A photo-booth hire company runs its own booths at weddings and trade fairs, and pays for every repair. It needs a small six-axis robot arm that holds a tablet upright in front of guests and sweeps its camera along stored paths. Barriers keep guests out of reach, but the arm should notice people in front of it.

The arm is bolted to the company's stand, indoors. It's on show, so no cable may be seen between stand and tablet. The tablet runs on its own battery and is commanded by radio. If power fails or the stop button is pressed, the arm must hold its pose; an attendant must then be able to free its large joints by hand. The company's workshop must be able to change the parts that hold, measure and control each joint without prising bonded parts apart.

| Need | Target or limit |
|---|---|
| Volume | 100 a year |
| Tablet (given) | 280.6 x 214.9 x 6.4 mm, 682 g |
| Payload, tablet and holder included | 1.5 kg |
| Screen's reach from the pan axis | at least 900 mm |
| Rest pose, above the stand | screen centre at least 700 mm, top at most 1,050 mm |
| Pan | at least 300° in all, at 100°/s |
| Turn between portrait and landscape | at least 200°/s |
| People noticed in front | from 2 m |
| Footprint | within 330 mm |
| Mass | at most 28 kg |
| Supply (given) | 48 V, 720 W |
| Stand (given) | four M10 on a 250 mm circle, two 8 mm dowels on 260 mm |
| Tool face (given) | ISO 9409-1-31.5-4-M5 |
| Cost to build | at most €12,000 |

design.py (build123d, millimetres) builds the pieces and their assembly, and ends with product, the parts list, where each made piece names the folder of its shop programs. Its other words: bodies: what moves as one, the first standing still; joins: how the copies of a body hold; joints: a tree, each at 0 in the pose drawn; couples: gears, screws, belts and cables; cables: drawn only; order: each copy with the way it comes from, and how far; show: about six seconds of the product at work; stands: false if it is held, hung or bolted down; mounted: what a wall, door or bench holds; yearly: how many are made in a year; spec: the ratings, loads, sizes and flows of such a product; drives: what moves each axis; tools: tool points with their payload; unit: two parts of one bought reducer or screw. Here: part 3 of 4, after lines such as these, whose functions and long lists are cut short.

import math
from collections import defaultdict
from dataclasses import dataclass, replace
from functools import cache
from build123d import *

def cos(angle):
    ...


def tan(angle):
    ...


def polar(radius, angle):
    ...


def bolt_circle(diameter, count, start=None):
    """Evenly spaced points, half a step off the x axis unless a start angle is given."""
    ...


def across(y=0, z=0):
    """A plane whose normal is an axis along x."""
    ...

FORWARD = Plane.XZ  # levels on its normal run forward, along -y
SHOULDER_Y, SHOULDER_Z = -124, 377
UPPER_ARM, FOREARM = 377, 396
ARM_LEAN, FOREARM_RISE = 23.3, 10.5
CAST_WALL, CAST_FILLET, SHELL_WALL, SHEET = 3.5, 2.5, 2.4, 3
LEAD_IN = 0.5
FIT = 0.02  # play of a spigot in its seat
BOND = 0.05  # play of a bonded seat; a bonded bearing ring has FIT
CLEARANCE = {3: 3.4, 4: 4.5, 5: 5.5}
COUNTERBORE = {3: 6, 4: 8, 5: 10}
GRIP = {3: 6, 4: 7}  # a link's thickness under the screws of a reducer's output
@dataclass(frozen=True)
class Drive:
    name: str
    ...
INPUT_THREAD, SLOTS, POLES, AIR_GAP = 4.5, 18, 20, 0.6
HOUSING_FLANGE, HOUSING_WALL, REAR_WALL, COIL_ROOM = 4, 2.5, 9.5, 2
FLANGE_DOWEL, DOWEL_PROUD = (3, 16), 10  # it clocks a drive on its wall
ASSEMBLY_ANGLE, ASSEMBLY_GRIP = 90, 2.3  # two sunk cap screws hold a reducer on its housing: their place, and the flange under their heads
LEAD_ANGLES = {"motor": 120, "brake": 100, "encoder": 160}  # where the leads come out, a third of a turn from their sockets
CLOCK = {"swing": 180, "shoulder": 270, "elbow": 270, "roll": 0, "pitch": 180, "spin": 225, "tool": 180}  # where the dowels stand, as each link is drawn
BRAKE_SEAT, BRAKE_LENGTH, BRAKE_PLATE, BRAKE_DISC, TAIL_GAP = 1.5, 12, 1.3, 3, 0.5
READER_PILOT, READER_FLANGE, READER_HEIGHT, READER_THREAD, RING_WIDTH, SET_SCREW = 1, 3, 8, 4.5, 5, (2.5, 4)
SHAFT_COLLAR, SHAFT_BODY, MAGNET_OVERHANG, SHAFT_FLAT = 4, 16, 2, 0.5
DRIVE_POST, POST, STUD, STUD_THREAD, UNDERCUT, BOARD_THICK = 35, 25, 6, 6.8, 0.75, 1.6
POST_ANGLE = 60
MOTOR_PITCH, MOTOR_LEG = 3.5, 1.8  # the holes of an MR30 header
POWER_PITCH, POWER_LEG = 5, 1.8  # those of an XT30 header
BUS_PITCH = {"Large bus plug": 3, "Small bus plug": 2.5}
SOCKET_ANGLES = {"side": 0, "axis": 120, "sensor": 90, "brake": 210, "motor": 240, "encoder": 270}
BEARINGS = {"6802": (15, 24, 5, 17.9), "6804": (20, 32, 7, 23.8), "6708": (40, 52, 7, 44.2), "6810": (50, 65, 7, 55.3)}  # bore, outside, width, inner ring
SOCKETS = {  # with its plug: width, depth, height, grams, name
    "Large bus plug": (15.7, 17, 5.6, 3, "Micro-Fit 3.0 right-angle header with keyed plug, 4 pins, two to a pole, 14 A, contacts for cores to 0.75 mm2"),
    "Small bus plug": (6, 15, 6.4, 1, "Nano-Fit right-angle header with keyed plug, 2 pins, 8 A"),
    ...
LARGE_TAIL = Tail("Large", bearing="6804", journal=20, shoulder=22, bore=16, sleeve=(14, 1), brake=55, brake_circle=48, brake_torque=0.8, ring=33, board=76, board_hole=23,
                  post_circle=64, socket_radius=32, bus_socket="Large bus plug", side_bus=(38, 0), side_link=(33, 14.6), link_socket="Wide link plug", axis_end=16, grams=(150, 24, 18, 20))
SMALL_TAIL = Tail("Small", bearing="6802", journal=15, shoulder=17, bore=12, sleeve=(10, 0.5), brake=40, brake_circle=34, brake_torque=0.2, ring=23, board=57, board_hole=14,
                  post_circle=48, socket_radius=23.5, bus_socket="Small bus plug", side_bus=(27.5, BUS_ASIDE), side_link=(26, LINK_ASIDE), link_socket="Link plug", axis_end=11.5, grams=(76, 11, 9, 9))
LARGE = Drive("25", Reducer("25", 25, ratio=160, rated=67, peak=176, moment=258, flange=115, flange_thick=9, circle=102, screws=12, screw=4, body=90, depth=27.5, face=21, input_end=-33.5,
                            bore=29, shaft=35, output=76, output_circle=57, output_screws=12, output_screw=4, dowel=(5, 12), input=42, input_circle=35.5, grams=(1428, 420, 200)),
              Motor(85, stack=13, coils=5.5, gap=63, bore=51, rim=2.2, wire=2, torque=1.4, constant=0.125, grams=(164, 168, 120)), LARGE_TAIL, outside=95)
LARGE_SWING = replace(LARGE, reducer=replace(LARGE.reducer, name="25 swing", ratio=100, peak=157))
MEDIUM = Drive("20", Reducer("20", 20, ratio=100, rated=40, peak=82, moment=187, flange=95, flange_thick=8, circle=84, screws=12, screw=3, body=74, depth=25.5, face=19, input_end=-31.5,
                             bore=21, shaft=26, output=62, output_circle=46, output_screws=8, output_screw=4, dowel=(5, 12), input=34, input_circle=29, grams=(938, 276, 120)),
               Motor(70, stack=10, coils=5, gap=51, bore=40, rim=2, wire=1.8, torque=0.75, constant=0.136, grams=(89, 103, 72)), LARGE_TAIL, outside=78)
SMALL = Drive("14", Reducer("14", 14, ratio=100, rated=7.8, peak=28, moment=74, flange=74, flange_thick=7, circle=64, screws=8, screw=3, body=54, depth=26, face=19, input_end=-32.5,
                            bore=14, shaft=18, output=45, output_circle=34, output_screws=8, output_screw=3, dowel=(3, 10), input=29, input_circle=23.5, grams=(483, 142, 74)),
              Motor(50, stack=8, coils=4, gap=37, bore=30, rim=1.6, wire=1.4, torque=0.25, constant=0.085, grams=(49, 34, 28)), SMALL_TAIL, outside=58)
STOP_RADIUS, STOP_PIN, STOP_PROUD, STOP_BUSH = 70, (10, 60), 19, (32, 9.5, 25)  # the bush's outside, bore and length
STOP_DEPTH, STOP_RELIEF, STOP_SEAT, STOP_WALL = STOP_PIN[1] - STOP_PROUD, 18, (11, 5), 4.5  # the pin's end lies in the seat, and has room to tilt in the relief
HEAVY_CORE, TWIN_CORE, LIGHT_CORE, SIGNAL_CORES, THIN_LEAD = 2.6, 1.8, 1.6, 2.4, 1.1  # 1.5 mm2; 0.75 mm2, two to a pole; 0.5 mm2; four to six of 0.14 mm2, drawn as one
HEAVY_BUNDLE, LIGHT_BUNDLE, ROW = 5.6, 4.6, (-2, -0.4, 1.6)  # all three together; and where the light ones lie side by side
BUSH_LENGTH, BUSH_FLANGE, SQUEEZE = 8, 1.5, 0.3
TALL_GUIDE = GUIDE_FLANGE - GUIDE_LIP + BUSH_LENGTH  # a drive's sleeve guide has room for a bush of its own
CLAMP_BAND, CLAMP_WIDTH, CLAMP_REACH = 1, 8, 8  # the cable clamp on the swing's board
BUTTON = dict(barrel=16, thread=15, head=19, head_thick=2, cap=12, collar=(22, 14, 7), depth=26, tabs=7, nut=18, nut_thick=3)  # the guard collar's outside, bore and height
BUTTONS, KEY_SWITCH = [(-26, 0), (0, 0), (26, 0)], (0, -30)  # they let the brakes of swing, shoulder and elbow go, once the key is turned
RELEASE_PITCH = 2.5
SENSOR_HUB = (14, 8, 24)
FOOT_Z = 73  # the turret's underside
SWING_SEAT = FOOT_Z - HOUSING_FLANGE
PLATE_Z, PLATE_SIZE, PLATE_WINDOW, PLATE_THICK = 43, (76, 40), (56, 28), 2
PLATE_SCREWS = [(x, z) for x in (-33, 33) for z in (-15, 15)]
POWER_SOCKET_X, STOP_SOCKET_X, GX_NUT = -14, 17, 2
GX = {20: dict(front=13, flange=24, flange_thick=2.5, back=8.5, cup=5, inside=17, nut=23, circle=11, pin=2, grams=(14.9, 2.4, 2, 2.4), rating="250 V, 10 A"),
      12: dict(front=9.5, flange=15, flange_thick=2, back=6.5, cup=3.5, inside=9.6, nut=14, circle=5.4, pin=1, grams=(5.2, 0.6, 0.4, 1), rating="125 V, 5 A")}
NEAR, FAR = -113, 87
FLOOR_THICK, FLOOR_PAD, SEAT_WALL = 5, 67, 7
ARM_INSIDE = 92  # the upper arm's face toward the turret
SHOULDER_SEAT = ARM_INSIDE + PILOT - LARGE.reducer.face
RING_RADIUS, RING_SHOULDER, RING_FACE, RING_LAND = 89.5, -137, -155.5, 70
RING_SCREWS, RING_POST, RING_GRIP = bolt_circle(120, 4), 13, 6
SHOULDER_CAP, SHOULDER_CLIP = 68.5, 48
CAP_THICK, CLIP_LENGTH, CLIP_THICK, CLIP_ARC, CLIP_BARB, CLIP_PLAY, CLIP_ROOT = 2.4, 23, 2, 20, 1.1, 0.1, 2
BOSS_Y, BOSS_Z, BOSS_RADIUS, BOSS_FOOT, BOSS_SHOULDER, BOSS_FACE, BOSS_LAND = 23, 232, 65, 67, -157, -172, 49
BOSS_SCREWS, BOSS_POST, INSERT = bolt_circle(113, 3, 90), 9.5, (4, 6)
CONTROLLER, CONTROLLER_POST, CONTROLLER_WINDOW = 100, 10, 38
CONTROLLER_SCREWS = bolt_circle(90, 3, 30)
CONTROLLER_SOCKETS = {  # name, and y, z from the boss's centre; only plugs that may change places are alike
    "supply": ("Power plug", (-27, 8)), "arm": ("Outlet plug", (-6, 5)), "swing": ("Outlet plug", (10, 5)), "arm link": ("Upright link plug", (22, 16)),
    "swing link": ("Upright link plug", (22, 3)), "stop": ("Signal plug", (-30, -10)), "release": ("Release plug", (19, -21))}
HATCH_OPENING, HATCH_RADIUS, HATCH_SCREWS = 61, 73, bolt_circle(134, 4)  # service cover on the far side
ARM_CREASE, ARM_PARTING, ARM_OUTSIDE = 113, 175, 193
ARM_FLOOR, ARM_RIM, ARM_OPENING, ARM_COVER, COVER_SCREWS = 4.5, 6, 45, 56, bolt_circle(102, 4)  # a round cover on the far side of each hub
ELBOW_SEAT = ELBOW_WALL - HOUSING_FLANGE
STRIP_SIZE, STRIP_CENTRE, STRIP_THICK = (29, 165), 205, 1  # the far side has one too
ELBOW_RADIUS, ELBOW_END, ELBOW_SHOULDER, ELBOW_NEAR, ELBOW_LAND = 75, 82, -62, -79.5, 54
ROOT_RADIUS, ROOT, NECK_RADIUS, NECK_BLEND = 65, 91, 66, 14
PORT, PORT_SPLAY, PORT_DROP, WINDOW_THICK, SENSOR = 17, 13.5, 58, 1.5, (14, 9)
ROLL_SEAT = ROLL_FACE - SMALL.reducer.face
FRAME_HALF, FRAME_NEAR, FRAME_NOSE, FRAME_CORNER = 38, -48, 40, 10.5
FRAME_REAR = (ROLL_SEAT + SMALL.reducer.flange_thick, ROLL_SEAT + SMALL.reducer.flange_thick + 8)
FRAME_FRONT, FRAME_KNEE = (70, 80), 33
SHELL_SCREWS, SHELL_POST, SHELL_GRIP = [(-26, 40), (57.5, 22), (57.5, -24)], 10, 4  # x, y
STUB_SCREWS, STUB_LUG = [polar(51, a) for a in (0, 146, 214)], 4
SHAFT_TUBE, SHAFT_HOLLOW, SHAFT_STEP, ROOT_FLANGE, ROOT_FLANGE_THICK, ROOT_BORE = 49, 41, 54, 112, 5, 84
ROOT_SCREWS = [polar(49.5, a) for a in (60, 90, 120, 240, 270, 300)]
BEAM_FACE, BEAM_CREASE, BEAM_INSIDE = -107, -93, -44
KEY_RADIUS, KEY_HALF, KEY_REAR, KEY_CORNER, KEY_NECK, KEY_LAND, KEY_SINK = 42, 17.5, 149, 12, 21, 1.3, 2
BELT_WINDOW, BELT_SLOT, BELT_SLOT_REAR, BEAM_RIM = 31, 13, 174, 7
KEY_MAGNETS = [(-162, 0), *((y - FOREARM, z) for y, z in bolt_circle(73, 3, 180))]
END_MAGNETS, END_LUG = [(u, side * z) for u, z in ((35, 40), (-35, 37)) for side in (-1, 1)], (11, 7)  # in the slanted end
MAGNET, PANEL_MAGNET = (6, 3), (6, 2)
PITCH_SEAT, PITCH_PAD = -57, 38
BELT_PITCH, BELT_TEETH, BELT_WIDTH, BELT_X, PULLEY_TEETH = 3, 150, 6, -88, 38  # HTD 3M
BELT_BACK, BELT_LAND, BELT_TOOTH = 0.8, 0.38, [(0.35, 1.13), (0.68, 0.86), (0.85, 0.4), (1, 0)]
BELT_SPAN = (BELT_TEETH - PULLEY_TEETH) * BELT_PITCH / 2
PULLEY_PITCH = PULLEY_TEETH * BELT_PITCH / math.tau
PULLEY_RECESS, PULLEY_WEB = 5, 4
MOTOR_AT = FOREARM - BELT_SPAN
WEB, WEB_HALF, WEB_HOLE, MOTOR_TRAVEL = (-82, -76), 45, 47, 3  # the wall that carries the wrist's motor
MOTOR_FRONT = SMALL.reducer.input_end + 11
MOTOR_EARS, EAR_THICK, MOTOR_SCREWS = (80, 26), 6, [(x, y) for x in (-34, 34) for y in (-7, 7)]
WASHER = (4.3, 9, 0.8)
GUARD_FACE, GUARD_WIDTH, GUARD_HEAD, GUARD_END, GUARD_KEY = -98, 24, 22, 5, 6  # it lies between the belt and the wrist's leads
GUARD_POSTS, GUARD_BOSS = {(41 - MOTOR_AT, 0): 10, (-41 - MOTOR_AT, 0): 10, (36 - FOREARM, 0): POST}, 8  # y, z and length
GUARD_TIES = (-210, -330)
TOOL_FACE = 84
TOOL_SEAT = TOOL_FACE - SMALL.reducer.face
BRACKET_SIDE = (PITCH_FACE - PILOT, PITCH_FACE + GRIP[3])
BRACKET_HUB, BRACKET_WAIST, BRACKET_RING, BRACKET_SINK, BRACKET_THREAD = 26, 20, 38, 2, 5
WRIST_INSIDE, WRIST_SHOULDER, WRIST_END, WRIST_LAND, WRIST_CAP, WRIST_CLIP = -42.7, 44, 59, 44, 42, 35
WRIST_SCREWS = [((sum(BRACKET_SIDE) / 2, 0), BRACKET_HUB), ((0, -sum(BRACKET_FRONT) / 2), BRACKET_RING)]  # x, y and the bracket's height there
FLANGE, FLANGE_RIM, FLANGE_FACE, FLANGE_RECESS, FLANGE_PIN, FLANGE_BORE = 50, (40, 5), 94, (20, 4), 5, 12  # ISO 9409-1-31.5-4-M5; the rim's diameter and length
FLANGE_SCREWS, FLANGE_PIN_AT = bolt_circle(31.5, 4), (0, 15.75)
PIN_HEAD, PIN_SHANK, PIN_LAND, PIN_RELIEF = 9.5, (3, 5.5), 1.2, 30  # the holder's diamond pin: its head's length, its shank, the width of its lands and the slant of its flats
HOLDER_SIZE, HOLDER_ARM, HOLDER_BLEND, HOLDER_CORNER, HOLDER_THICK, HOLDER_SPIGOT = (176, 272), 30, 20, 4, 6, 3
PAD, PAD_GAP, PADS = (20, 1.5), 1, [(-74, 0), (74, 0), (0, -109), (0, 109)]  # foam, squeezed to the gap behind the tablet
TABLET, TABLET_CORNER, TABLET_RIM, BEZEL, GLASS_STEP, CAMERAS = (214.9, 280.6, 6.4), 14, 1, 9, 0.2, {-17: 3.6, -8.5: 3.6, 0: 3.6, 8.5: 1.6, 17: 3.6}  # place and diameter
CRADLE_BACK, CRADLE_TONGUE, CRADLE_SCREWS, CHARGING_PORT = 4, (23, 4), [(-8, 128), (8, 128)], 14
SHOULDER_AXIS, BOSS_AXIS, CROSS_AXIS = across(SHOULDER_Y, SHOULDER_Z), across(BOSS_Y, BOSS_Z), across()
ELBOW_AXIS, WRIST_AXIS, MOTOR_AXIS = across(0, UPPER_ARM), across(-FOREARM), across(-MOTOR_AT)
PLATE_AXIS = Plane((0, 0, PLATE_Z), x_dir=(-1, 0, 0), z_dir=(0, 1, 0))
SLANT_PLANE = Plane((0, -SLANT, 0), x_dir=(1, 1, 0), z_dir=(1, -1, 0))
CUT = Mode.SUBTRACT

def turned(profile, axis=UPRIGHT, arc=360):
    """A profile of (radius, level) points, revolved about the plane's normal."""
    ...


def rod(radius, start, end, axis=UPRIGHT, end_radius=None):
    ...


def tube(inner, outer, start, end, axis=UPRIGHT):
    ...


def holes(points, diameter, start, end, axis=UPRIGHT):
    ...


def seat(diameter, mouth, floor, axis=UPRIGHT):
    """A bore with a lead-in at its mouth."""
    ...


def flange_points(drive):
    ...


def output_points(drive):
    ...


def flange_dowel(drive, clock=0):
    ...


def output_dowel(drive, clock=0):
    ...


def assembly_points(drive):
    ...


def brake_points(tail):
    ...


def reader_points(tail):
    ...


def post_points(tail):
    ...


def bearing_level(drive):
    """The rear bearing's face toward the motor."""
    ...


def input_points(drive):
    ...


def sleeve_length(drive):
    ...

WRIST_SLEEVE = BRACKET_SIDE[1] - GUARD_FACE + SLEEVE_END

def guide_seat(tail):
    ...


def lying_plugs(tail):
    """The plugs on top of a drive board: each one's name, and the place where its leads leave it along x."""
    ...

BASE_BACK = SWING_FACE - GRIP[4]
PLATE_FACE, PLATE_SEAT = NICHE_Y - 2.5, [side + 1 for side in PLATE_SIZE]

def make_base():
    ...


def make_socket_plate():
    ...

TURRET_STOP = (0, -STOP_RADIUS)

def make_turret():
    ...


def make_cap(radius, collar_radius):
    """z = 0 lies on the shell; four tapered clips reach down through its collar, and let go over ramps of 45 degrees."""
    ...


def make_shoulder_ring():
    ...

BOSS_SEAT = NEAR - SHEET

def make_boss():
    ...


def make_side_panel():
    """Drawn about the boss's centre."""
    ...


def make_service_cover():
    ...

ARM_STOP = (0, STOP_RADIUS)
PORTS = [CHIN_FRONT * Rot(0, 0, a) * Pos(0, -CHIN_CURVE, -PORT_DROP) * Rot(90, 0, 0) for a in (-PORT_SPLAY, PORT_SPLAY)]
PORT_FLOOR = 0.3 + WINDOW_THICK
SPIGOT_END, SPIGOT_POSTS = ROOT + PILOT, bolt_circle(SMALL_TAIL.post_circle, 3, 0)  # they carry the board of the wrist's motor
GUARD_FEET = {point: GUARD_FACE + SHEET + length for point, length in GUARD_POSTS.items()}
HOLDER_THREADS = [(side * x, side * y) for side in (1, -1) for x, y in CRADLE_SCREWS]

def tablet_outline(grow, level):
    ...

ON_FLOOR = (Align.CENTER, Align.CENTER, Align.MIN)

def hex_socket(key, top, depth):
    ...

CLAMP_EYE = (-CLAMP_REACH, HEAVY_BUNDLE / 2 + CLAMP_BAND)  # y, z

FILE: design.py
def make_reducer_input(drive):
    unit = drive.reducer
    with BuildPart() as shaft:
        add(turned([(unit.bore / 2, unit.input_end), (unit.input / 2, unit.input_end), (unit.input / 2, -unit.depth - 0.4), (unit.shaft / 2, -unit.depth - 0.4),
                    (unit.shaft / 2, unit.face + 1), (unit.bore / 2, unit.face + 1)]))
        add(holes(input_points(drive), 3, unit.input_end, unit.input_end + INPUT_THREAD), mode=CUT)
    return shaft.part


def make_stator(motor):
    with BuildPart() as stack:
        add(tube(motor.gap / 2, motor.outside / 2, 0, motor.stack))
        with PolarLocations(motor.gap / 2, SLOTS):
            Box(2.4, 1.2, motor.stack, align=ON_FLOOR, mode=CUT)
    return stack.part


def make_windings(motor):
    inner, outer, edge = motor.gap / 2 + 1.3, motor.outside / 2 - motor.rim, 0.3 * motor.coils
    with BuildPart() as windings:
        for level, way in ((0, -1), (motor.stack, 1)):
            top = level + way * motor.coils
            add(turned([(inner, level), (outer, level), (outer, top - way * edge), (outer - edge, top), (inner + edge, top), (inner, top - way * edge)]))
    return windings.part


def make_rotor(motor):
    outer = motor.gap / 2 - AIR_GAP
    with BuildPart() as rotor:
        add(tube(motor.bore / 2, outer, -MAGNET_OVERHANG, motor.stack + MAGNET_OVERHANG))
        with Locations((0, 0, motor.stack / 2)):
            with PolarLocations(outer, POLES):
                Box(outer - motor.bore / 2, 0.5, motor.stack + 2 * MAGNET_OVERHANG, mode=CUT)
    return rotor.part


def reader_hat(tail):
    return tail.brake_circle / 2 - 3.5


def make_brake(tail):
    """The coil's body with armature and end plate; z = 0 lies in the housing's recess, and its own recess centres the reading head."""
    with BuildPart() as body:
        add(tube(tail.shoulder / 2 + 0.75, tail.brake / 2, 0, BRAKE_LENGTH))
        add(rod(tail.brake_circle / 2 - 2.5, BRAKE_PLATE, BRAKE_PLATE + BRAKE_DISC + 0.4), mode=CUT)
        add(seat(2 * reader_hat(tail) + FIT, BRAKE_LENGTH, BRAKE_LENGTH - READER_PILOT - 0.2), mode=CUT)
        add(holes(brake_points(tail), CLEARANCE[3], 0, BRAKE_LENGTH), mode=CUT)
        add(holes(reader_points(tail), 3, BRAKE_LENGTH, BRAKE_LENGTH - READER_THREAD), mode=CUT)
    return body.part


def make_brake_disc(tail):
    """Its hub slides over the shaft's flats, and is the spacer between the bearing and the encoder's ring; the lining, which floats on it, is drawn in one with it"""
    bore, end = (tail.journal + BOND) / 2, BRAKE_LENGTH + TAIL_GAP
    with BuildPart() as disc:
        add([rod(tail.shoulder / 2, -TAIL_GAP, end), rod(tail.brake_circle / 2 - 3, BRAKE_PLATE + 0.2, BRAKE_PLATE + 0.2 + BRAKE_DISC)])
        add(rod(bore, -TAIL_GAP, BRAKE_SEAT + TAIL_GAP), mode=CUT)
        with BuildSketch():
            Circle(bore)
            Rectangle(2 * tail.journal, 2 * (bore - SHAFT_FLAT), mode=Mode.INTERSECT)
        extrude(amount=end, mode=CUT)
    return disc.part


def make_encoder(tail):
    """The reading head; z = 0 lies on the brake. Its flange is notched round the heads of the brake's screws, and has screws of its own."""
    hat, well, bore, roof = reader_hat(tail), tail.ring / 2 + TAIL_GAP, guide_seat(tail) / 2, RING_WIDTH + 2 * TAIL_GAP
    with BuildPart() as reader:
        add(turned([(well, -READER_PILOT), (hat, -READER_PILOT), (hat, 0), (tail.brake / 2, 0), (tail.brake / 2, READER_FLANGE), (hat, READER_FLANGE), (hat, READER_HEIGHT),
                    (bore, READER_HEIGHT), (bore, roof), (well, roof)]))
        add(holes(reader_points(tail), CLEARANCE[3], 0, READER_FLANGE), mode=CUT)
        with BuildSketch():
            with PolarLocations(tail.brake_circle / 2 + 3, 3, POST_ANGLE):
                SlotCenterToCenter(6, COUNTERBORE[3] + 0.4)
        extrude(amount=READER_FLANGE, mode=CUT)
    return reader.part


RING_SCREW = Plane((0, 0, TAIL_GAP + RING_WIDTH / 2), x_dir=(1, 0, 0), z_dir=(0, 1, 0))


def make_encoder_ring(tail):
    """z = 0 lies on the brake. It carries no load: its set screw is done up to 0.05 N m, which the hollow shaft bears, and thread locker holds it."""
    with BuildPart() as ring:
        add(tube((tail.journal + 2 * FIT) / 2, tail.ring / 2, TAIL_GAP, TAIL_GAP + RING_WIDTH))
        add(rod(SET_SCREW[0] / 2, 0, tail.ring, RING_SCREW), mode=CUT)
    return ring.part


def make_plug(name):
    """A header on its board with the plug in it; its key is on the +x side, or on top if it lies flat."""
    width, depth, height = SOCKETS[name][:3]
    with BuildPart() as plug:
        Box(depth, width, height, align=ON_FLOOR)
        with Locations((depth / 2, 0, height)):
            Box(*((depth, width / 4, 1.2) if depth > height else (1.2, width / 4, height)), mode=CUT)
    return plug.part


def gx_points(size):
    return bolt_circle(GX[size]["circle"], 4)


def make_gx_shell(size):
    gx, r = GX[size], size / 2
    with BuildPart() as shell:
        add(turned([(gx["inside"] / 2, -gx["back"]), (r, -gx["back"]), (r, -gx["flange_thick"]), (gx["flange"] / 2, -gx["flange_thick"]), (gx["flange"] / 2, 0), (r, 0),
                    (r, gx["front"] - 0.4), (r - 0.4, gx["front"]), (gx["inside"] / 2, gx["front"])]))
        with Locations((0, gx["inside"] / 2, 0)):
            Box(2.2, 1.2, gx["front"], align=ON_FLOOR, mode=CUT)
    return shell.part


def make_gx_insert(size):
    gx = GX[size]
    with BuildPart() as insert:
        add(rod(gx["inside"] / 2 - 0.03, -gx["back"], 1))
        add(holes(gx_points(size), gx["pin"] + 0.06, -gx["back"], 1), mode=CUT)
    return insert.part


def make_gx_pins(size):
    gx, cups = GX[size], -GX[size]["back"] - GX[size]["cup"]
    with BuildPart() as pins:
        add(holes(gx_points(size), gx["pin"], cups, gx["front"] - 2))
        add(holes(gx_points(size), 0.64 * gx["pin"], cups, -gx["back"] - 0.5), mode=CUT)
    return pins.part


def make_gx_nut(size):
    with BuildPart() as nut:
        add(hex_socket(GX[size]["nut"], PLATE_THICK + GX_NUT, GX_NUT))
        add(rod(size / 2 + 0.04, PLATE_THICK, PLATE_THICK + GX_NUT), mode=CUT)
    return nut.part


def make_belt():
    """Round the motor's pulley at the origin and the wrist's on the x axis."""
    half = [(u, -BELT_LAND - depth) for u, depth in BELT_TOOTH]
    tooth = [(-u, h) for u, h in half[::-1]] + half

    def point(along, height):
        arc = along - BELT_SPAN
        if arc < 0:
            return along - BELT_SPAN / 2, PULLEY_PITCH + height
        x, y = polar(PULLEY_PITCH + height, 90 - math.degrees(arc / PULLEY_PITCH))
        return x + BELT_SPAN / 2, y

    run = [point((k + 0.5) * BELT_PITCH + u, h) for k in range(BELT_TEETH // 2) for u, h in tooth]
    with BuildPart() as belt:
        with BuildSketch():
            with Locations((BELT_SPAN / 2, 0)):
                SlotCenterToCenter(BELT_SPAN, 2 * (PULLEY_PITCH + BELT_BACK))
                Polygon(*(run + [(-x, -y) for x, y in run])[::-1], align=None, mode=CUT)
        extrude(amount=BELT_WIDTH / 2, both=True)
    return belt.part


def make_sensor():
    with BuildPart() as sensor:
        Cylinder(SENSOR[0] / 2, SENSOR[1], align=ON_FLOOR)
        add(holes([(-3, 0), (3, 0)], 4, SENSOR[1], SENSOR[1] - 0.5), mode=CUT)
    return sensor.part


def make_tablet():
    """With its glass inside the case's rim, the edge of the screen, and the row of cameras above it."""
    with BuildPart() as tablet:
        extrude(tablet_outline(0, 0), amount=TABLET[2])
        fillet(tablet.edges().group_by(Axis.Z)[0], 0.8)
        extrude(tablet_outline(-TABLET_RIM, TABLET[2]), amount=-GLASS_STEP, mode=CUT)
        with BuildSketch(Plane.XY.offset(TABLET[2] - GLASS_STEP)):
            RectangleRounded(TABLET[0] - 2 * BEZEL, TABLET[1] - 2 * BEZEL, TABLET_CORNER - BEZEL)
            for x, diameter in CAMERAS.items():
                with Locations((x, (TABLET[1] - BEZEL) / 2)):
                    Circle(diameter / 2)
        extrude(amount=-GLASS_STEP, mode=CUT)
    return tablet.part


# ---------------------------------------------------------------- where the copies go, and in what order
PLACES, BODIES, JOINS, ORDER, CABLES = defaultdict(list), defaultdict(list), [], [], []
UP, DOWN, RIGHT, LEFT, BACK, FRONT = (0, 0, 1), (0, 0, -1), (1, 0, 0), (-1, 0, 0), (0, 1, 0), (0, -1, 0)
FLIP, WORLD = Rot(180, 0, 0), Pos()
SHOULDER = Pos(0, SHOULDER_Y, SHOULDER_Z) * Rot(-ARM_LEAN, 0, 0)
ARM_TOP = SHOULDER * Pos(0, 0, UPPER_ARM)
ELBOW = ARM_TOP * Rot(ARM_LEAN - FOREARM_RISE, 0, 0)
WRIST = ELBOW * Pos(0, -FOREARM, 0) * Rot(FOREARM_RISE, 0, 0)


def point_in(frame, point=(0, 0, 0)):
    return [round(v, 4) for v in (frame * Pos(*point)).position]


def way_in(frame, direction=UP):
    return [round(v, 6) for v in (frame * Pos(*direction)).position - frame.position]


def on(axis, level, frame=WORLD):
    """The place at a level of an axis."""
    return frame * axis.offset(level).location


def facing(frame, origin, x, z):
    return frame * Plane(origin, x_dir=x, z_dir=z).location


def put(name, body, *places):
    """Enters copies of a piece, and gives their names."""
    names = [f"{name}-{len(PLACES[name]) + k + 1}" for k in range(len(places))]
    PLACES[name] += places
    BODIES[body] += names
    return names


def pattern(name, body, frame, points, way=1):
    return put(name, body, *[frame * Pos(u, v) * (WORLD if way > 0 else FLIP) for u, v in points])


def join(copies, other, how):
    JOINS.extend([copy, other[0], how] for copy in copies)
    return copies


def step(copies, frame, direction, travel):
    return {"put": copies, "from": way_in(frame, direction), "travel": travel}


def fasten(name, body, frame, points, way=1, travel=25):
    """Screws whose heads look along the frame's z, or against it."""
    return step(pattern(name, body, frame, points, way), frame, (0, 0, way), travel)


def group(name, first, *steps):
    """What is built aside, to go in as one."""
    ORDER.append({"group": name, "steps": [{"put": first}, *steps]})
    return ["@" + name]


@dataclass(frozen=True)
class Joint:
    """A driven axis. seat: where its reducer sits; output: the same place, turned with the output."""
    name: str
    drive: Drive
    carrier: str
    driven: str
    seat: Location
    output: Location

    @property
    def rotor(self):
        return self.name + " rotor"

    @property
    def tail(self):
        return (WRIST_MOTOR if self.name == "pitch" else self.seat) * Pos(0, 0, self.drive.rear) * FLIP

    @property
    def board(self):
        return WRIST_BOARD if self.name == "pitch" else self.tail * Pos(0, 0, DRIVE_POST)


def joint(name, drive, carrier, driven, frames, *seat):
    return Joint(name, drive, carrier, driven, *[facing(frame, *seat) for frame in frames])


WRIST_MOTOR = facing(ELBOW, (WEB[1] + MOTOR_FRONT, -MOTOR_AT, 0), FRONT, LEFT)
WRIST_BOARD = facing(ELBOW, (0, -SPIGOT_END - POST - BOARD_THICK, 0), LEFT, BACK)
SWING = joint("swing", LARGE_SWING, "turret", "base", (WORLD, WORLD), (0, 0, SWING_SEAT), LEFT, DOWN)
LIFT = joint("shoulder", LARGE, "turret", "upper arm", (Pos(0, SHOULDER_Y, SHOULDER_Z), SHOULDER), (SHOULDER_SEAT, 0, 0), DOWN, RIGHT)
BEND = joint("elbow", MEDIUM, "upper arm", "elbow", (ARM_TOP, ELBOW), (ELBOW_SEAT, 0, 0), DOWN, LEFT)
ROLL = joint("roll", SMALL, "elbow", "forearm", (ELBOW, ELBOW), (0, -ROLL_SEAT, 0), RIGHT, FRONT)
PITCH_JOINT = joint("pitch", SMALL, "forearm", "wrist", (ELBOW * Pos(0, -FOREARM, 0), WRIST), (PITCH_SEAT, 0, 0), FRONT, RIGHT)
SPIN = joint("spin", SMALL, "wrist", "tool", (WRIST * Rot(0, CLOCK["tool"] - CLOCK["spin"], 0), WRIST), (0, -TOOL_SEAT, 0), LEFT, FRONT)
AXES = [SWING, LIFT, BEND, ROLL, PITCH_JOINT, SPIN]
GEARING, MOTORS, GUIDES = {}, {}, {}  # by joint: input shaft and output; stator and rotor; sleeve guide


def fit_reducer(j, input_body):
    size = j.drive.reducer.name
    GEARING[j.name] = put(f"Reducer input {size}", input_body, j.seat) + put(f"Reducer output {size}", j.driven, j.output)
    return put(f"Reducer housing {size}", j.carrier, j.seat) + GEARING[j.name]


def fit_bearing(code, place, shaft_body, shaft, housing_body, inner="glue"):
    """Its outer ring slides in the housing, so that the shaft is held along its axis in one place only."""
    return join(put(f"Inner ring {code}", shaft_body, place), shaft, inner) + put(f"Outer ring {code}", housing_body, place)


def wall_dowel(j, link, face=-HOUSING_FLANGE, way=1):
    """It clocks a drive on its wall, whose face lies at that level of the reducer and looks in the sense way."""
    place = j.seat * Pos(*flange_dowel(j.drive)[0], face) * (WORLD if way > 0 else FLIP) * Pos(0, 0, DOWEL_PROUD - FLANGE_DOWEL[1])
    return step(join(put("Dowel {}x{}".format(*FLANGE_DOWEL), j.carrier, place), link, "press"), place, UP, FLANGE_DOWEL[1])


def link_dowel(j, link):
    """It clocks a link on a reducer's output."""
    unit = j.drive.reducer
    place = j.output * Pos(*output_dowel(j.drive)[0], unit.face - unit.dowel[1] / 2 + LEAD_IN)
    return step(join(put("Dowel {}x{}".format(*unit.dowel), j.driven, place), link, "press"), place, DOWN, unit.dowel[1])


def plug_place(j, key):
    """On a drive board: the plugs of the bus lie on top, and the others hang below."""
    tail = j.drive.tail
    if key in lying_plugs(tail):
        name, place = lying_plugs(tail)[key]
        return j.board * place * Pos(-SOCKETS[name][1] / 2, 0, BOARD_THICK)
    return j.board * Rot(0, 0, SOCKET_ANGLES[key]) * Pos(tail.socket_radius, 0) * FLIP


def board_plugs(tail):
    plugs = {key: name for key, (name, _) in lying_plugs(tail).items()} | {"motor": "Motor plug", "brake": "Brake plug", "encoder": "Signal plug"}
    return plugs | ({"sensor": "Signal plug"} if tail is SMALL_TAIL else {})


def fit_board(j):
    """The board with its sockets, as it comes from the soldering. The two at the ends of the CAN line take its terminators."""
    board = put(f"{j.drive.tail.name} drive board", j.carrier, j.board)
    names = board_plugs(j.drive.tail) | ({"axis link": "Terminator"} if j in (SWING, SPIN) else {})
    plugs = {key: join(put(name, j.carrier, plug_place(j, key)), board, "solder")[0] for key, name in names.items()}
    top = [plugs.pop(key) for key in lying_plugs(j.drive.tail)]
    return group(j.name + " board", board, step(top, j.board, UP, 10), step(list(plugs.values()), j.board, DOWN, 10))


def fit_motor(j, frame, housing, shaft):
    """Gives the stator and the rotor."""
    place, size = frame * Pos(0, 0, j.drive.stack_rear), j.drive.motor.outside
    stator, rotor = join(put(f"Stator {size}", j.carrier, place), housing, "glue"), join(put(f"Rotor {size}", j.rotor, place), shaft, "glue")
    MOTORS[j.name] = stator + rotor
    return stator + put(f"Windings {size}", j.carrier, place), rotor


def fit_tail(j, shaft):
    """The steps for rear bearing, brake and encoder. Nothing here is bonded: each comes off again with its own screws, which bear on metal."""
    tail, frame = j.drive.tail, j.tail
    brake = frame * Pos(0, 0, -BRAKE_SEAT)
    on_brake = brake * Pos(0, 0, BRAKE_LENGTH)
    set_screw = on(RING_SCREW, tail.journal / 2 - SHAFT_FLAT + SET_SCREW[1], on_brake)
    reader = put(f"{tail.name} encoder", j.carrier, on_brake)
    guide = [fit_guide(j, "Roll sleeve guide" if j is ROLL else "Large sleeve guide", guide_place(j), reader)] if j not in (PITCH_JOINT, SPIN) else []
    return [step(fit_bearing(tail.bearing, frame * Pos(0, 0, j.drive.rear - bearing_level(j.drive)), j.rotor, shaft, j.carrier, "press"), frame, UP, 30),
            step(put(f"{tail.name} brake", j.carrier, brake) + put(f"{tail.name} brake disc", j.rotor, brake), frame, UP, 30), fasten("Screw M3x18", j.carrier, on_brake, brake_points(tail)),
            step(put(f"{tail.name} encoder ring", j.rotor, on_brake), frame, UP, 20), step(put("Set screw M{}x{}".format(*SET_SCREW), j.rotor, set_screw), set_screw, UP, 10),
            step(reader, frame, UP, 20), *guide, fasten("Screw M3x6", j.carrier, on_brake * Pos(0, 0, READER_FLANGE), reader_points(tail))]


def guide_place(j):
    return j.tail * Pos(0, 0, BRAKE_LENGTH - BRAKE_SEAT + READER_HEIGHT)


def fit_guide(j, name, place, seat_piece):
    GUIDES[j.name] = join(put(name, j.carrier, place), seat_piece, "press")
    return step(GUIDES[j.name], place, UP, 10)


CLAMP_POST = post_points(LARGE_TAIL)[-1]
CLAMP_TURN = POST_ANGLE + 240 - math.degrees(math.asin(2 * CLAMP_REACH / LARGE_TAIL.post_circle))  # its eye looks at the bore
CLAMP_PLACE = SWING.board * Pos(*CLAMP_POST, BOARD_THICK + CONTROLLER_POST) * Rot(0, 0, CLAMP_TURN)


def board_screws(j):
    """On the swing's board, one post carries the clamp of the supply's cores."""
    top, posts = j.board * Pos(0, 0, BOARD_THICK), post_points(j.drive.tail)
    if j is not SWING:
        return [fasten("Screw M3x6", j.carrier, top, posts)]
    return [fasten("Screw M3x6", j.carrier, top, posts[:-1]), fasten("Standoff M3x10", j.carrier, top, [CLAMP_POST]), step(put("Cable clamp", j.carrier, CLAMP_PLACE), top, UP, 10),
            fasten("Screw M3x6", j.carrier, CLAMP_PLACE * Pos(0, 0, 2 * CLAMP_BAND), [(0, 0)])]


def mount_board(j):
    """The leads of motor, brake and encoder are plugged with the board held 20 mm off its posts."""
    return [fasten("Standoff M3x35", j.carrier, j.tail, post_points(j.drive.tail)), step(fit_board(j), j.tail, UP, 20), *board_screws(j)]


def fit_drive(j):
    """A whole drive, built on the bench; the spin's gets its board later, from behind, so that this never passes the cores in the pitch bush.
    The motor's plug goes through the slot ahead of the stator, and the two assembly screws are done up with a setting pin in the dowel's holes."""
    drive, frame = j.drive, j.seat
    housing, shaft = put(f"Drive housing {drive.name}", j.carrier, frame), put(f"Rotor shaft {drive.name}", j.rotor, frame)
    stator, rotor = fit_motor(j, frame, housing, shaft)
    geared = group(j.name + " gearing", fit_reducer(j, j.rotor), step(shaft, frame, DOWN, 10),
                   fasten("Screw M3x20", j.rotor, frame * Pos(0, 0, drive.reducer.input_end - SHAFT_BODY), input_points(drive), -1, 40), step(rotor, frame, DOWN, 55))
    return group(j.name + " drive", housing, step(stator, frame, UP, 65), step(geared, frame, UP, 95),
                 fasten("Screw M3x6", j.carrier, frame * Pos(0, 0, ASSEMBLY_GRIP), assembly_points(drive)), *fit_tail(j, shaft), *([] if j is SPIN else mount_board(j)))


def flange_screws(j, name):
    return fasten(name, j.carrier, j.seat * Pos(0, 0, j.drive.reducer.flange_thick), flange_points(j.drive))


def output_screws(j, name, sink=0):
    unit = j.drive.reducer
    return fasten(name, j.driven, j.output * Pos(0, 0, unit.face + GRIP[unit.output_screw] - sink), output_points(j.drive), travel=14)


def fit_sleeve(j, link, name=None):
    """The steps for a joint's cable sleeve, whose free end enters its guide, and for the bushes. The cores are gripped on both sides of a joint, so that they twist in the sleeve
    and not at their plugs: by a bush in its mouth, and by one in the guide, which goes in through the board's hole. For that one, the swing has its clamp and the pitch its ties."""
    unit, bush = j.drive.reducer, j.name.capitalize() + " bush"
    mouth = j.output * Pos(0, 0, unit.face + GRIP[unit.output_screw])
    sleeve = join(put(name or f"Cable sleeve {j.drive.name}", j.driven, mouth * FLIP), link, "glue")
    steps = [step(sleeve, mouth, UP, WRIST_SLEEVE + 2 if name else sleeve_length(j.drive) + 2), step(join(put(bush, j.driven, mouth), sleeve, "press"), mouth, UP, BUSH_LENGTH + 2)]
    if j in (LIFT, BEND, ROLL):
        steps.append(step(join(put(bush, j.carrier, guide_place(j) * Pos(0, 0, TALL_GUIDE)), GUIDES[j.name], "press"), j.tail, UP, 25))
    return steps


def fit_stop(body, face, link):
    """The bush goes in flush with a face whose z looks out of the link, and the pin down to its seat."""
    bush = join(put("Stop bush", body, face), link, "press")
    return [step(bush, face, UP, STOP_BUSH[2] + 2), step(join(put("Stop pin", body, face * Pos(0, 0, -STOP_DEPTH)), bush, "press"), face, UP, STOP_DEPTH + 2)]


def fit_cap(name, body, place, *shells):
    cap = put(name, body, place)
    for shell in shells:
        join(cap, shell, "snap")
    return step(cap, place, UP, CLIP_LENGTH + 10)


def socket_place(x):
    return on(PLATE_AXIS, PLATE_FACE) * Pos(x, 0)


def fit_base():
    base, seat = put("Base", "base", WORLD), on(PLATE_AXIS, PLATE_FACE)
    steps = []
    for x, name in ((POWER_SOCKET_X, "Power"), (STOP_SOCKET_X, "Stop")):
        place = socket_place(x)
        shell, insert, pins, nut = [put(f"{name} socket{part}", "base", place) for part in ("", " insert", " pins", " nut")]
        join(insert, shell, "crimp")  # the socket's maker locks the insert in the shell and the pins in the insert
        join(pins, insert, "crimp")
        steps += [step(shell + insert + pins, seat, DOWN, 20), step(nut, seat, UP, 20)]
    plate = group("socket plate", put("Socket plate", "base", seat), *steps)
    return base, group("base", base, link_dowel(SWING, base), step(plate, seat, UP, 60),
                       fasten("Screw M3x6", "base", seat * Pos(0, 0, PLATE_THICK), PLATE_SCREWS))


CONTROLLER_PLACE = on(BOSS_AXIS, NEAR - CONTROLLER_POST) * FLIP


def fit_turret():
    turret, (base, built_base), foot = put("Turret", "turret", WORLD), fit_base(), on(BOSS_AXIS, NEAR - CONTROLLER_POST)
    board = put("Controller board", "turret", CONTROLLER_PLACE)
    plugs = [join(pattern(name, "turret", foot, [point]), board, "solder")[0] for name, point in CONTROLLER_SOCKETS.values()]
    controller, boss = group("controller", board, step(plugs, WORLD, RIGHT, 10)), put("Boss", "turret", Pos(0, BOSS_Y, BOSS_Z))
    inserts = join(pattern("Insert", "turret", on(BOSS_AXIS, BOSS_SEAT), BOSS_SCREWS), boss, "press")  # knurled, and melted in
    return [{"put": turret}, wall_dowel(SWING, turret), wall_dowel(LIFT, turret), *fit_stop("turret", Pos(*TURRET_STOP, FOOT_Z) * FLIP, turret),
            step(fit_drive(SWING), WORLD, DOWN, 140), flange_screws(SWING, "Screw M4x20"),
            step(built_base, WORLD, DOWN, 40), output_screws(SWING, "Screw M4x12"), *fit_sleeve(SWING, base),
            step(fit_drive(LIFT), WORLD, RIGHT, 140), flange_screws(LIFT, "Screw M4x20"),
            step(join(put("Side panel", "turret", on(BOSS_AXIS, BOSS_SEAT)), turret, "glue"), WORLD, LEFT, 20),
            fasten("Standoff M3x10", "turret", on(BOSS_AXIS, NEAR), CONTROLLER_SCREWS, -1), step(controller, WORLD, LEFT, 25),
            fasten("Screw M3x6", "turret", foot * Pos(0, 0, -BOARD_THICK), CONTROLLER_SCREWS, -1),
            step(group("boss", boss, step(inserts, WORLD, RIGHT, 10)), WORLD, LEFT, 25), fasten("Screw M3x16", "turret", on(BOSS_AXIS, NEAR + SEAT_WALL), BOSS_SCREWS)]


def fit_upper_arm():
    body = "upper arm"
    arm = put("Upper arm", body, SHOULDER)
    strips = [step(join(put("Strip", body, on(across(0, STRIP_CENTRE), level, SHOULDER)), arm, "glue"), WORLD, way, 10) for level, way in ((ARM_INSIDE - STRIP_THICK, LEFT), (ARM_OUTSIDE, RIGHT))]
    built = group("upper arm", arm, link_dowel(LIFT, arm), wall_dowel(BEND, arm), *strips, *fit_stop(body, on(CROSS_AXIS, ARM_INSIDE, SHOULDER) * Pos(*ARM_STOP) * FLIP, arm))
    return [step(built, WORLD, RIGHT, 40), output_screws(LIFT, "Screw M4x12"), *fit_sleeve(LIFT, arm),
            step(fit_drive(BEND), WORLD, LEFT, 125), flange_screws(BEND, "Screw M3x18")]


HUB_PLACE = ELBOW * Pos(FRAME_NEAR + LEAD_IN, -FRAME_REAR[1], 0)


def fit_elbow():
    frame, shaft = put("Elbow frame", "elbow", ELBOW), put("Roll shaft", "forearm", ELBOW)
    bearing = fit_bearing("6810", on(FORWARD, FRAME_FRONT[1] - BEARINGS["6810"][2], ELBOW), "forearm", shaft, "elbow")
    built = group("elbow frame", frame, link_dowel(BEND, frame), wall_dowel(ROLL, frame, SMALL.reducer.flange_thick, -1))
    return [step(built, WORLD, LEFT, 20), output_screws(BEND, "Screw M4x12"), *fit_sleeve(BEND, frame), step(fit_drive(ROLL), ELBOW, BACK, 30),
            fasten("Screw M3x16", "elbow", ROLL.seat * Pos(0, 0, -HOUSING_FLANGE), flange_points(SMALL), -1),
            step(group("roll shaft", shaft, link_dowel(ROLL, shaft), step(bearing, ELBOW, BACK, 120)), ELBOW, FRONT, 120), output_screws(ROLL, "Screw M3x10"), *fit_sleeve(ROLL, shaft),
            fasten("Standoff M3x25", "forearm", on(FORWARD, SPIGOT_END, ELBOW), SPIGOT_POSTS), step(fit_board(PITCH_JOINT), ELBOW, FRONT, 15),
            fasten("Screw M3x6", "forearm", on(FORWARD, SPIGOT_END + POST + BOARD_THICK, ELBOW), SPIGOT_POSTS),
            step(join(put("Sensor hub", "elbow", HUB_PLACE), frame, "glue"), WORLD, LEFT, 20)]


def fit_wrist_motor():
    j, frame = PITCH_JOINT, WRIST_MOTOR
    housing, shaft, pulley = put("Wrist motor housing", "forearm", frame), put("Rotor shaft 14", j.rotor, frame), put("Motor pulley", j.rotor, frame)
    stator, rotor = fit_motor(j, frame, housing, shaft)
    bearing = fit_bearing("6708", frame * Pos(0, 0, MOTOR_FRONT - BEARINGS["6708"][2]), j.rotor, pulley, "forearm")
    join(bearing[1:], housing, "glue")  # this one holds the motor's shaft along its axis
    turning = group("pitch rotor", pulley, step(bearing, frame, UP, 30), step(shaft, frame, DOWN, 10),
                    fasten("Screw M3x20", j.rotor, frame * Pos(0, 0, SMALL.reducer.input_end - SHAFT_BODY), input_points(SMALL), -1, 40), step(rotor, frame, DOWN, 55))
    return group("pitch motor", housing, step(stator, frame, UP, 40), step(turning, frame, UP, 65), *fit_tail(j, shaft))


KEY_FLOOR, END_PLACE, GUARD_PLACE = BEAM_FACE + KEY_SINK, on(SLANT_PLANE, 0, ELBOW), on(CROSS_AXIS, GUARD_FACE, ELBOW)


def fit_guard():
    """It covers belt and pulleys, stays on when the panel is lifted, and carries the wrist's leads and the guide of their sleeve."""
    guard = put("Cable guard", "forearm", GUARD_PLACE)
    posts = [fasten(f"Standoff M3x{GUARD_POSTS[point]}", "forearm", on(CROSS_AXIS, foot, ELBOW), [point], -1, 40) for point, foot in GUARD_FEET.items()]
    guided = group("cable guard", guard, fit_guide(PITCH_JOINT, "Small sleeve guide", GUARD_PLACE * Pos(-FOREARM, 0) * FLIP, guard))
    return [*posts, step(guided, WORLD, LEFT, 20), fasten("Sunk screw M3x8", "forearm", GUARD_PLACE, GUARD_POSTS, -1)]


def fit_forearm():
    j, body = PITCH_JOINT, "forearm"
    arm, on_input, on_web = put("Forearm", body, ELBOW), j.seat * Pos(0, 0, SMALL.reducer.input_end), on(MOTOR_AXIS, WEB[0], ELBOW)
    built = group("forearm", arm, wall_dowel(j, arm, 0), step(fit_reducer(j, "pitch pulley"), WORLD, RIGHT, 55), flange_screws(j, "Screw M3x12"),
                  step(put("Wrist pulley", "pitch pulley", on_input), WORLD, LEFT, 30), fasten("Sunk screw M3x8", "pitch pulley", on_input * Pos(0, 0, -PULLEY_WEB), input_points(SMALL), -1),
                  step(fit_wrist_motor(), WORLD, RIGHT, 170), fasten("Washer M4", body, on_web, MOTOR_SCREWS, -1),
                  fasten("Screw M4x12", body, on_web * Pos(0, 0, -WASHER[2]), MOTOR_SCREWS, -1, 35),
                  {"put": put("Belt", body, facing(ELBOW, (BELT_X, -MOTOR_AT, 0), FRONT, RIGHT)), "in_place": "wound"},  # endless: it is slipped on with the motor slack in its slots
                  *fit_guard(), step(join(pattern("Beam magnet", body, on(CROSS_AXIS, KEY_FLOOR, ELBOW), KEY_MAGNETS), arm, "glue"), WORLD, LEFT, 10),
                  step(join(pattern("Beam magnet", body, on(SLANT_PLANE, -MAGNET[1], ELBOW), END_MAGNETS), arm, "glue"), END_PLACE, UP, 10))
    return [step(built, ELBOW, FRONT, 60), fasten("Screw M4x12", body, on(FORWARD, ROOT - ROOT_FLANGE_THICK, ELBOW), ROOT_SCREWS, -1, 14)]

def fit_wrist():
    bracket, flange = put("Wrist bracket", "wrist", WRIST), put("Tool flange", "tool", on(FORWARD, TOOL_FACE, WRIST))
    built = group("wrist bracket", bracket, link_dowel(PITCH_JOINT, bracket), wall_dowel(SPIN, bracket))
    return [step(built, WORLD, RIGHT, 20), output_screws(PITCH_JOINT, "Screw M3x8", BRACKET_SINK), *fit_sleeve(PITCH_JOINT, bracket, "Wrist cable sleeve"),
            {"put": join(put("Guard tie", "forearm", *[GUARD_PLACE * Pos(y, 0, SHEET) * FLIP for y in GUARD_TIES]), ["Cable guard-1"], "tie"), "in_place": "tied"},
            step(fit_drive(SPIN), WRIST, FRONT, 100), flange_screws(SPIN, "Screw M3x16"), *mount_board(SPIN),
            step(group("tool flange", flange, link_dowel(SPIN, flange)), WRIST, FRONT, 15), output_screws(SPIN, "Screw M3x10")]


BUTTON_FACE = on(BOSS_AXIS, FAR + SHEET)


def fit_service_cover():
    steps = [step(pattern(name + part, "turret", BUTTON_FACE, points), WORLD, way, 40)
             for name, points in (("Release button", BUTTONS), ("Key switch", [KEY_SWITCH])) for part, way in (("", RIGHT), (" nut", LEFT))]
    cover = group("service cover", put("Service cover", "turret", on(BOSS_AXIS, FAR)), *steps)
    return [step(cover, WORLD, RIGHT, 40), fasten("Button screw M3x8", "turret", BUTTON_FACE, HATCH_SCREWS)]


def fit_arm_cover(hub):
    return [step(put("Arm cover", "upper arm", on(hub, ARM_OUTSIDE, SHOULDER)), WORLD, RIGHT, 20), fasten("Button screw M3x8", "upper arm", on(hub, ARM_OUTSIDE + SHEET, SHOULDER), COVER_SCREWS)]


def fit_covers():
    """They close the arm once its harness is in. The sensors' leads are plugged into their hub last, through the opening under the elbow's cap."""
    ring, upper, lower = put("Shoulder ring", "turret", Pos(0, SHOULDER_Y, SHOULDER_Z)), put("Upper elbow shell", "elbow", ELBOW), put("Lower elbow shell", "elbow", ELBOW)
    eyes = [step(join(put(name, "elbow", port * Pos(0, 0, level)), lower, "glue"), port, UP, 20)
            for port in (ELBOW * p for p in PORTS) for name, level in (("Distance sensor", -PORT_FLOOR - SENSOR[1]), ("Port window", -PORT_FLOOR))]
    halves = put("Upper wrist shell", "wrist", WRIST), put("Lower wrist shell", "wrist", WRIST)
    panel = put("Keyhole panel", "forearm", on(CROSS_AXIS, KEY_FLOOR - SHEET, ELBOW))
    magnets = join(pattern("Panel magnet", "forearm", on(CROSS_AXIS, KEY_FLOOR - PANEL_MAGNET[1], ELBOW), KEY_MAGNETS), panel, "glue")
    end = put("End panel", "forearm", END_PLACE * Pos(0, 0, SHEET) * FLIP)
    end_magnets = join(pattern("Panel magnet", "forearm", END_PLACE, END_MAGNETS), end, "glue")
    JOINS.extend([magnet, magnet.replace("Panel", "Beam"), "magnet"] for magnet in magnets + end_magnets)
    steps = [step(ring, WORLD, LEFT, 20), fasten("Screw M4x12", "turret", on(SHOULDER_AXIS, NEAR - RING_GRIP), RING_SCREWS, -1, 55),
             fit_cap("Shoulder cap", "turret", on(SHOULDER_AXIS, RING_FACE) * FLIP, ring), *fit_service_cover(), *fit_arm_cover(CROSS_AXIS), *fit_arm_cover(ELBOW_AXIS),
             step(put("Stub", "elbow", ELBOW), ELBOW, BACK, 115), fasten("Screw M3x10", "elbow", on(FORWARD, FRAME_REAR[0] - STUB_LUG, ELBOW), STUB_SCREWS, -1),
             step(upper, ELBOW, UP, 85), step(group("chin", lower, *eyes), ELBOW, DOWN, 85)]
    steps += [fasten("Screw M3x10", "elbow", ELBOW * Pos(0, 0, way * (FRAME_HALF + SHELL_GRIP)), SHELL_SCREWS, way, 50) for way in (1, -1)]
    steps += [fit_cap("Elbow cap", "elbow", on(CROSS_AXIS, ELBOW_NEAR, ELBOW) * FLIP, upper, lower),
              step(group("end panel", end, step(end_magnets, END_PLACE, DOWN, 5)), END_PLACE, UP, 10),
              step(group("keyhole panel", panel, step(magnets, WORLD, RIGHT, 5)), WORLD, LEFT, 15), step(halves[0], WRIST, UP, 65), step(halves[1], WRIST, DOWN, 65)]
    steps += [fasten("Screw M3x8", "wrist", WRIST * Pos(0, 0, way * (height + SHELL_GRIP)), [point], way, 45) for way in (1, -1) for point, height in WRIST_SCREWS]
    return steps + [fit_cap("Wrist cap", "wrist", on(CROSS_AXIS, WRIST_END, WRIST), *halves)]


HOLDER_PLACE = on(FORWARD, FLANGE_FACE, WRIST)
TABLET_PLACE = HOLDER_PLACE * Pos(0, 0, HOLDER_THICK + PAD_GAP)


def fit_holder():
    """The tablet lies on four foam pads, which press it against the lips of the cradle's halves; these shut it in on all sides. It slides out once one half is unscrewed.
    The spigot centres the holder, and the diamond pin only clocks it: the pin's lands lie across the line to the spigot, and its head is shut in between holder and reducer."""
    holder, top = put("Holder", "tool", HOLDER_PLACE), HOLDER_PLACE * Pos(0, 0, HOLDER_THICK)
    pin = join(pattern("Diamond pin", "tool", HOLDER_PLACE * Pos(0, 0, -PIN_HEAD), [FLANGE_PIN_AT]), holder, "press")
    pads = join(pattern("Foam pad", "tool", top, PADS), holder, "glue")
    halves = [step(put("Cradle", "tool", place), place, BACK, TABLET[1] / 2 + 5) for place in (HOLDER_PLACE * Rot(0, 0, 180), HOLDER_PLACE)]
    return [step(group("holder", holder, step(pin, top, DOWN, 15), step(pads, top, UP, 10)), top, UP, 20), fasten("Sunk screw M5x12", "tool", top, FLANGE_SCREWS),
            step(put("Tablet", "tool", TABLET_PLACE), top, UP, 30), *halves, fasten("Button screw M3x8", "tool", HOLDER_PLACE * Pos(0, 0, -CRADLE_TONGUE[1]), HOLDER_THREADS, -1)]


STEPS = fit_turret() + fit_upper_arm() + fit_elbow() + fit_forearm() + fit_wrist() + fit_covers() + fit_holder()


# ---------------------------------------------------------------- harness
def cable(diameter, finish, *corners):
    """Straight runs between corners (body, frame, point), joined by bends of a little over three diameters."""
    points, radius = [Vector(point_in(frame, point)) for _, frame, point in corners], 3.15 * diameter
    runs = [(b - a).normalized() for a, b in zip(points, points[1:])]
    through = [(corners[0][0], points[0], runs[0])]
    for (body, *_), corner, before, after in zip(corners[1:], points[1:], runs, runs[1:]):
        half = before.get_angle(after) / 2
        if half < 0.1:
            through.append((body, corner, after))
            continue
        middle = corner + (after - before).normalized() * radius * (1 / cos(half) - 1)
        through += [(body, corner - before * radius * tan(half), before), (body, middle, (before + after).normalized()), (body, corner + after * radius * tan(half), after)]
    through.append((corners[-1][0], points[-1], runs[-1]))
    CABLES.append({"d": diameter, "finish": finish, "through": [[body, [round(v, 3) for v in point], [round(v, 4) for v in way]] for body, point, way in through]})


def loom(core, *stations):
    """Plus, minus and the signal cores of one lead; a station gives a corner for each."""
    each = len(stations[0]) // 2
    for (diameter, colour), corners in zip([(core, "red")] * each + [(core, "black")] * each + [(SIGNAL_CORES, "grey")], zip(*stations)):
        cable(diameter, colour + " plastic", *corners)


def bunch(body, place, core, stagger=0):
    """The three about a place's z axis; staggered along it where they turn off together."""
    bundle = HEAVY_BUNDLE if core == HEAVY_CORE else LIGHT_BUNDLE
    return [(body, place, (*polar((bundle - diameter) / 2, angle), stagger * shift)) for diameter, angle, shift in zip((core, core, SIGNAL_CORES), (210, 330, 90), ROW)]


def row(body, frame, x, y, z=0, spread=1):
    return [(body, frame, (x, y, z + spread * shift)) for shift in ROW]


def at_board(j, key, ahead=0, each=1):
    """The ends of a drive board's bus plug and link plug, or a station straight in front of them. A pole has so many cores, each in a contact of its own."""
    names = board_plugs(j.drive.tail)
    (_, depth, height), (_, link_depth, link_height) = (SOCKETS[names[name]][:3] for name in (key, key + " link"))
    poles = [(j.carrier, plug_place(j, key), (depth / 2 + ahead, (each - 0.5 - k) * BUS_PITCH[names[key]], height / 2)) for k in range(2 * each)]
    return [*poles, (j.carrier, plug_place(j, key + " link"), (link_depth / 2 + ahead, 0, link_height / 2))]


def into_side(j, reach, each=1):
    return at_board(j, "side", reach, each), at_board(j, "side", 0, each)


def bore_place(j):
    return j.board * Rot(0, 0, SOCKET_ANGLES["axis"])


def into_bore(j):
    """From the board's inner plugs to the axis."""
    ends = at_board(j, "axis")
    return ends, [(body, place, (u, v, BOARD_THICK + end[2][2])) for (body, place, (u, v, _)), end in zip(bunch(j.carrier, bore_place(j), LIGHT_CORE), ends)]


def past_bush(j, beyond):
    """The place on a joint's axis, so far beyond its bush."""
    unit = j.drive.reducer
    return j.seat * Pos(0, 0, unit.face + GRIP[unit.output_screw] + BUSH_FLANGE + beyond) * FLIP * Rot(0, 0, SOCKET_ANGLES["axis"])


def hanging_end(j, key, reach, shift=0):
    height = SOCKETS[board_plugs(j.drive.tail)[key]][2]
    return [(j.carrier, plug_place(j, key), (0, shift, height + ahead)) for ahead in (reach, 0)]


def controller_end(key, ahead, shift=0, aside=0):
    name, (y, z) = CONTROLLER_SOCKETS[key]
    return "turret", on(BOSS_AXIS, NEAR - CONTROLLER_POST), (y + aside, z + shift, SOCKETS[name][2] + ahead)


def from_controller(power, signal, reach, each=1):
    """The two cores of a twin pole share its solder cup."""
    cups = [(side * POWER_PITCH / 2, (k - (each - 1) / 2) * TWIN_CORE) for side in (1, -1) for k in range(each)]
    return [[*(controller_end(power, ahead, *cup) for cup in cups), controller_end(signal, ahead)] for ahead in (0, reach)]


def at_sockets(ahead):
    """Each of the supply's cores is soldered to two cups, one above the other."""
    cups = {size: -GX[size]["back"] - GX[size]["cup"] - ahead for size in GX}
    return [*[("base", socket_place(POWER_SOCKET_X), (u, v, cups[20])) for u, v in gx_points(20)[2:]], ("base", socket_place(STOP_SOCKET_X), (0, gx_points(12)[-1][1], cups[12]))]


def lay_supply():
    """Supply and stop loop: from the controller round a loose loop to the clamp, and through the swing to its bush and the sockets."""
    eye, heavy = CLAMP_PLACE * Pos(0, *CLAMP_EYE) * Rot(0, 90, 0) * Rot(0, 0, 90), HEAVY_CORE
    mouth = SWING.board * Rot(0, 0, CLAMP_TURN + 90)
    loom(heavy, *from_controller("supply", "stop", 35), row("turret", WORLD, -45, 72, 225, 1.5), bunch("turret", eye * Pos(0, 0, 35), heavy), bunch("turret", eye * Pos(0, 0, -CLAMP_WIDTH), heavy),
         [(body, mouth, (u, v, BOARD_THICK + CONTROLLER_POST + CLAMP_EYE[1] + v)) for body, _, (u, v, _) in bunch("turret", mouth, heavy)],
         bunch("base", mouth * Pos(0, 0, BASE_BACK - point_in(mouth)[2] - 20), heavy, 1.5), [("base", WORLD, (x, 50, 20)) for x in (-9, -15, 12)], at_sockets(8), at_sockets(0))


def lay_bus():
    light = LIGHT_CORE
    loom(TWIN_CORE, *from_controller("swing", "swing link", 25, 2), *into_side(SWING, 15, 2))
    loom(TWIN_CORE, *from_controller("arm", "arm link", 35, 2), [("turret", WORLD, (4 * k, 2 * k - 20, 265 + 2 * k)) for k in range(5)], *into_side(LIFT, 25, 2))
    loom(light, *into_bore(LIFT), bunch("upper arm", past_bush(LIFT, 35), light, 1), *into_side(BEND, 60))
    passage = SMALL.reducer.flange / 2 + 3  # between the roll's flange and the stub
    loom(light, *into_bore(BEND), bunch("elbow", past_bush(BEND, 0), light), row("elbow", ELBOW, passage, 0), row("elbow", ELBOW, passage, 10 - ROLL_SEAT),
         *into_side(ROLL, passage - SMALL_TAIL.side_bus[0]))
    loom(light, *into_bore(ROLL), bunch("forearm", past_bush(ROLL, 0), light), bunch("forearm", past_bush(ROLL, 60) * Rot(0, 0, 90), light), *into_bore(PITCH_JOINT)[::-1])
    on_guard, over_guide = GUARD_FACE - SIGNAL_CORES / 2, KEY_FLOOR + SIGNAL_CORES / 2 + 0.1
    sleeve = facing(ELBOW, (0, -FOREARM, 0), FRONT, RIGHT)
    loom(light, *into_side(PITCH_JOINT, 22)[::-1], *[row("forearm", ELBOW, x, y) for x, y in ((on_guard, -BELT_SLOT_REAR - 4), (on_guard, 32 - FOREARM), (over_guide, 16 - FOREARM))],
         bunch("forearm", sleeve * Pos(0, 0, over_guide) * Rot(0, 0, 180), light), bunch("wrist", sleeve * Pos(0, 0, BRACKET_SIDE[1] + 9.5) * Rot(0, 0, 180), light),
         [("wrist", WRIST, (-23, shift, -36)) for shift in ROW], *into_side(SPIN, 16))


def lay_button_leads():
    """A core from each tab to a pin of its own, long enough for the cover to be laid aside."""
    level, aside = -BUTTON["depth"] - BUTTON["tabs"], BUTTON["barrel"] / 8
    tabs = [(y + side * aside, z, colour) for y, z in (*BUTTONS, KEY_SWITCH) for side, colour in ((-1, "black"), (1, "red"))]
    for k, (y, z, colour) in enumerate(tabs):
        pin = (3.5 - k) * RELEASE_PITCH
        cable(THIN_LEAD, colour + " plastic", *[("turret", BUTTON_FACE, (y, z, level - ahead)) for ahead in (0, 15)], ("turret", WORLD, (0, BOSS_Y + y, BOSS_Z + 70 + pin)),
              *[controller_end("release", ahead, pin) for ahead in (50, 0)])


def lay_leads(j):
    """From motor, brake and encoder to their board, the long way, so that it lifts off with its plugs in: the motor's round a post, the others over the encoder."""
    motor, tail, remote = j.drive.motor, j.drive.tail, j is PITCH_JOINT
    out = lambda key, *point: (j.carrier, j.tail * Rot(0, 0, LEAD_ANGLES[key]), point)
    for side, colour in zip((1, 0, -1), ("yellow", "blue", "red")):
        level, wide = (4.5 - side) * motor.wire + 12 * remote, (tail.post_circle + 7 + motor.wire) / 2 / cos(15)
        start = [out("motor", motor.lead_radius, side * motor.wire, z) for z in (-REAR_WALL - COIL_ROOM, level)]
        loop = [] if remote else [(j.carrier, j.tail, (*polar(wide, POST_ANGLE + 120 + turn), level)) for turn in (-15, 15)]
        cable(motor.wire, colour + " plastic", *start, *loop, *hanging_end(j, "motor", 15 if remote else DRIVE_POST - SOCKETS["Motor plug"][2] - level, -side * MOTOR_PITCH))
    for key, z, level in (("brake", BRAKE_LENGTH / 2, 21), ("encoder", BRAKE_LENGTH + READER_FLANGE / 2, 22.5)):
        start = [out(key, tail.brake / 2, 0, z - BRAKE_SEAT), out(key, tail.socket_radius, 0, z - BRAKE_SEAT), out(key, tail.socket_radius, 0, level)]
        cable(THIN_LEAD, "grey plastic", *start, *hanging_end(j, key, 15 if remote else DRIVE_POST - SOCKETS["Brake plug"][2] - level))


def lay_sensor_leads():
    """From each sensor to the hub, with a loop to reach out through the cap's opening; and from the hub under the frame to the roll board."""
    length, depth, height = SENSOR_HUB
    for port, side in zip(PORTS, (-1, 1)):
        loop = [("elbow", ELBOW, point) for point in ((-20, side * 3, -55), (-62, -15, -25 + side * 1.5))]
        cable(2, "grey plastic", *[("elbow", ELBOW * port, (0, 0, -PORT_FLOOR - SENSOR[1] - ahead)) for ahead in (0, 15)], *loop,
              *[("elbow", HUB_PLACE, (-ahead, -depth / 2, side * height / 4)) for ahead in (18, 0)])
    under = [("elbow", ELBOW, (0, y, -FRAME_HALF - 2.5)) for y in (15, -ROLL_SEAT - SMALL.rear + 2)]
    cable(2, "grey plastic", *[("elbow", HUB_PLACE, (length / 2, -depth / 2, -height / 2 - ahead)) for ahead in (0, 22)], *under, *hanging_end(ROLL, "sensor", 6))


lay_supply()
lay_bus()
lay_button_leads()
lay_sensor_leads()
for axis in AXES:
    lay_leads(axis)


def copies(name, piece):
    return [place * piece for place in PLACES[name]]


if __name__ == "__main__":
    assembly = Compound(children=[
        *copies("Base", make_base()),  # Base
        *copies("Socket plate", make_socket_plate()),  # Socket plate
        *copies("Turret", make_turret()),  # Turret
        *copies("Shoulder ring", make_shoulder_ring()),  # Shoulder ring
        *copies("Shoulder cap", make_cap(SHOULDER_CAP, SHOULDER_CLIP)),  # Shoulder cap
        *copies("Boss", make_boss()),  # Boss
        *copies("Side panel", make_side_panel()),  # Side panel
        *copies("Service cover", make_service_cover()),  # Service cover
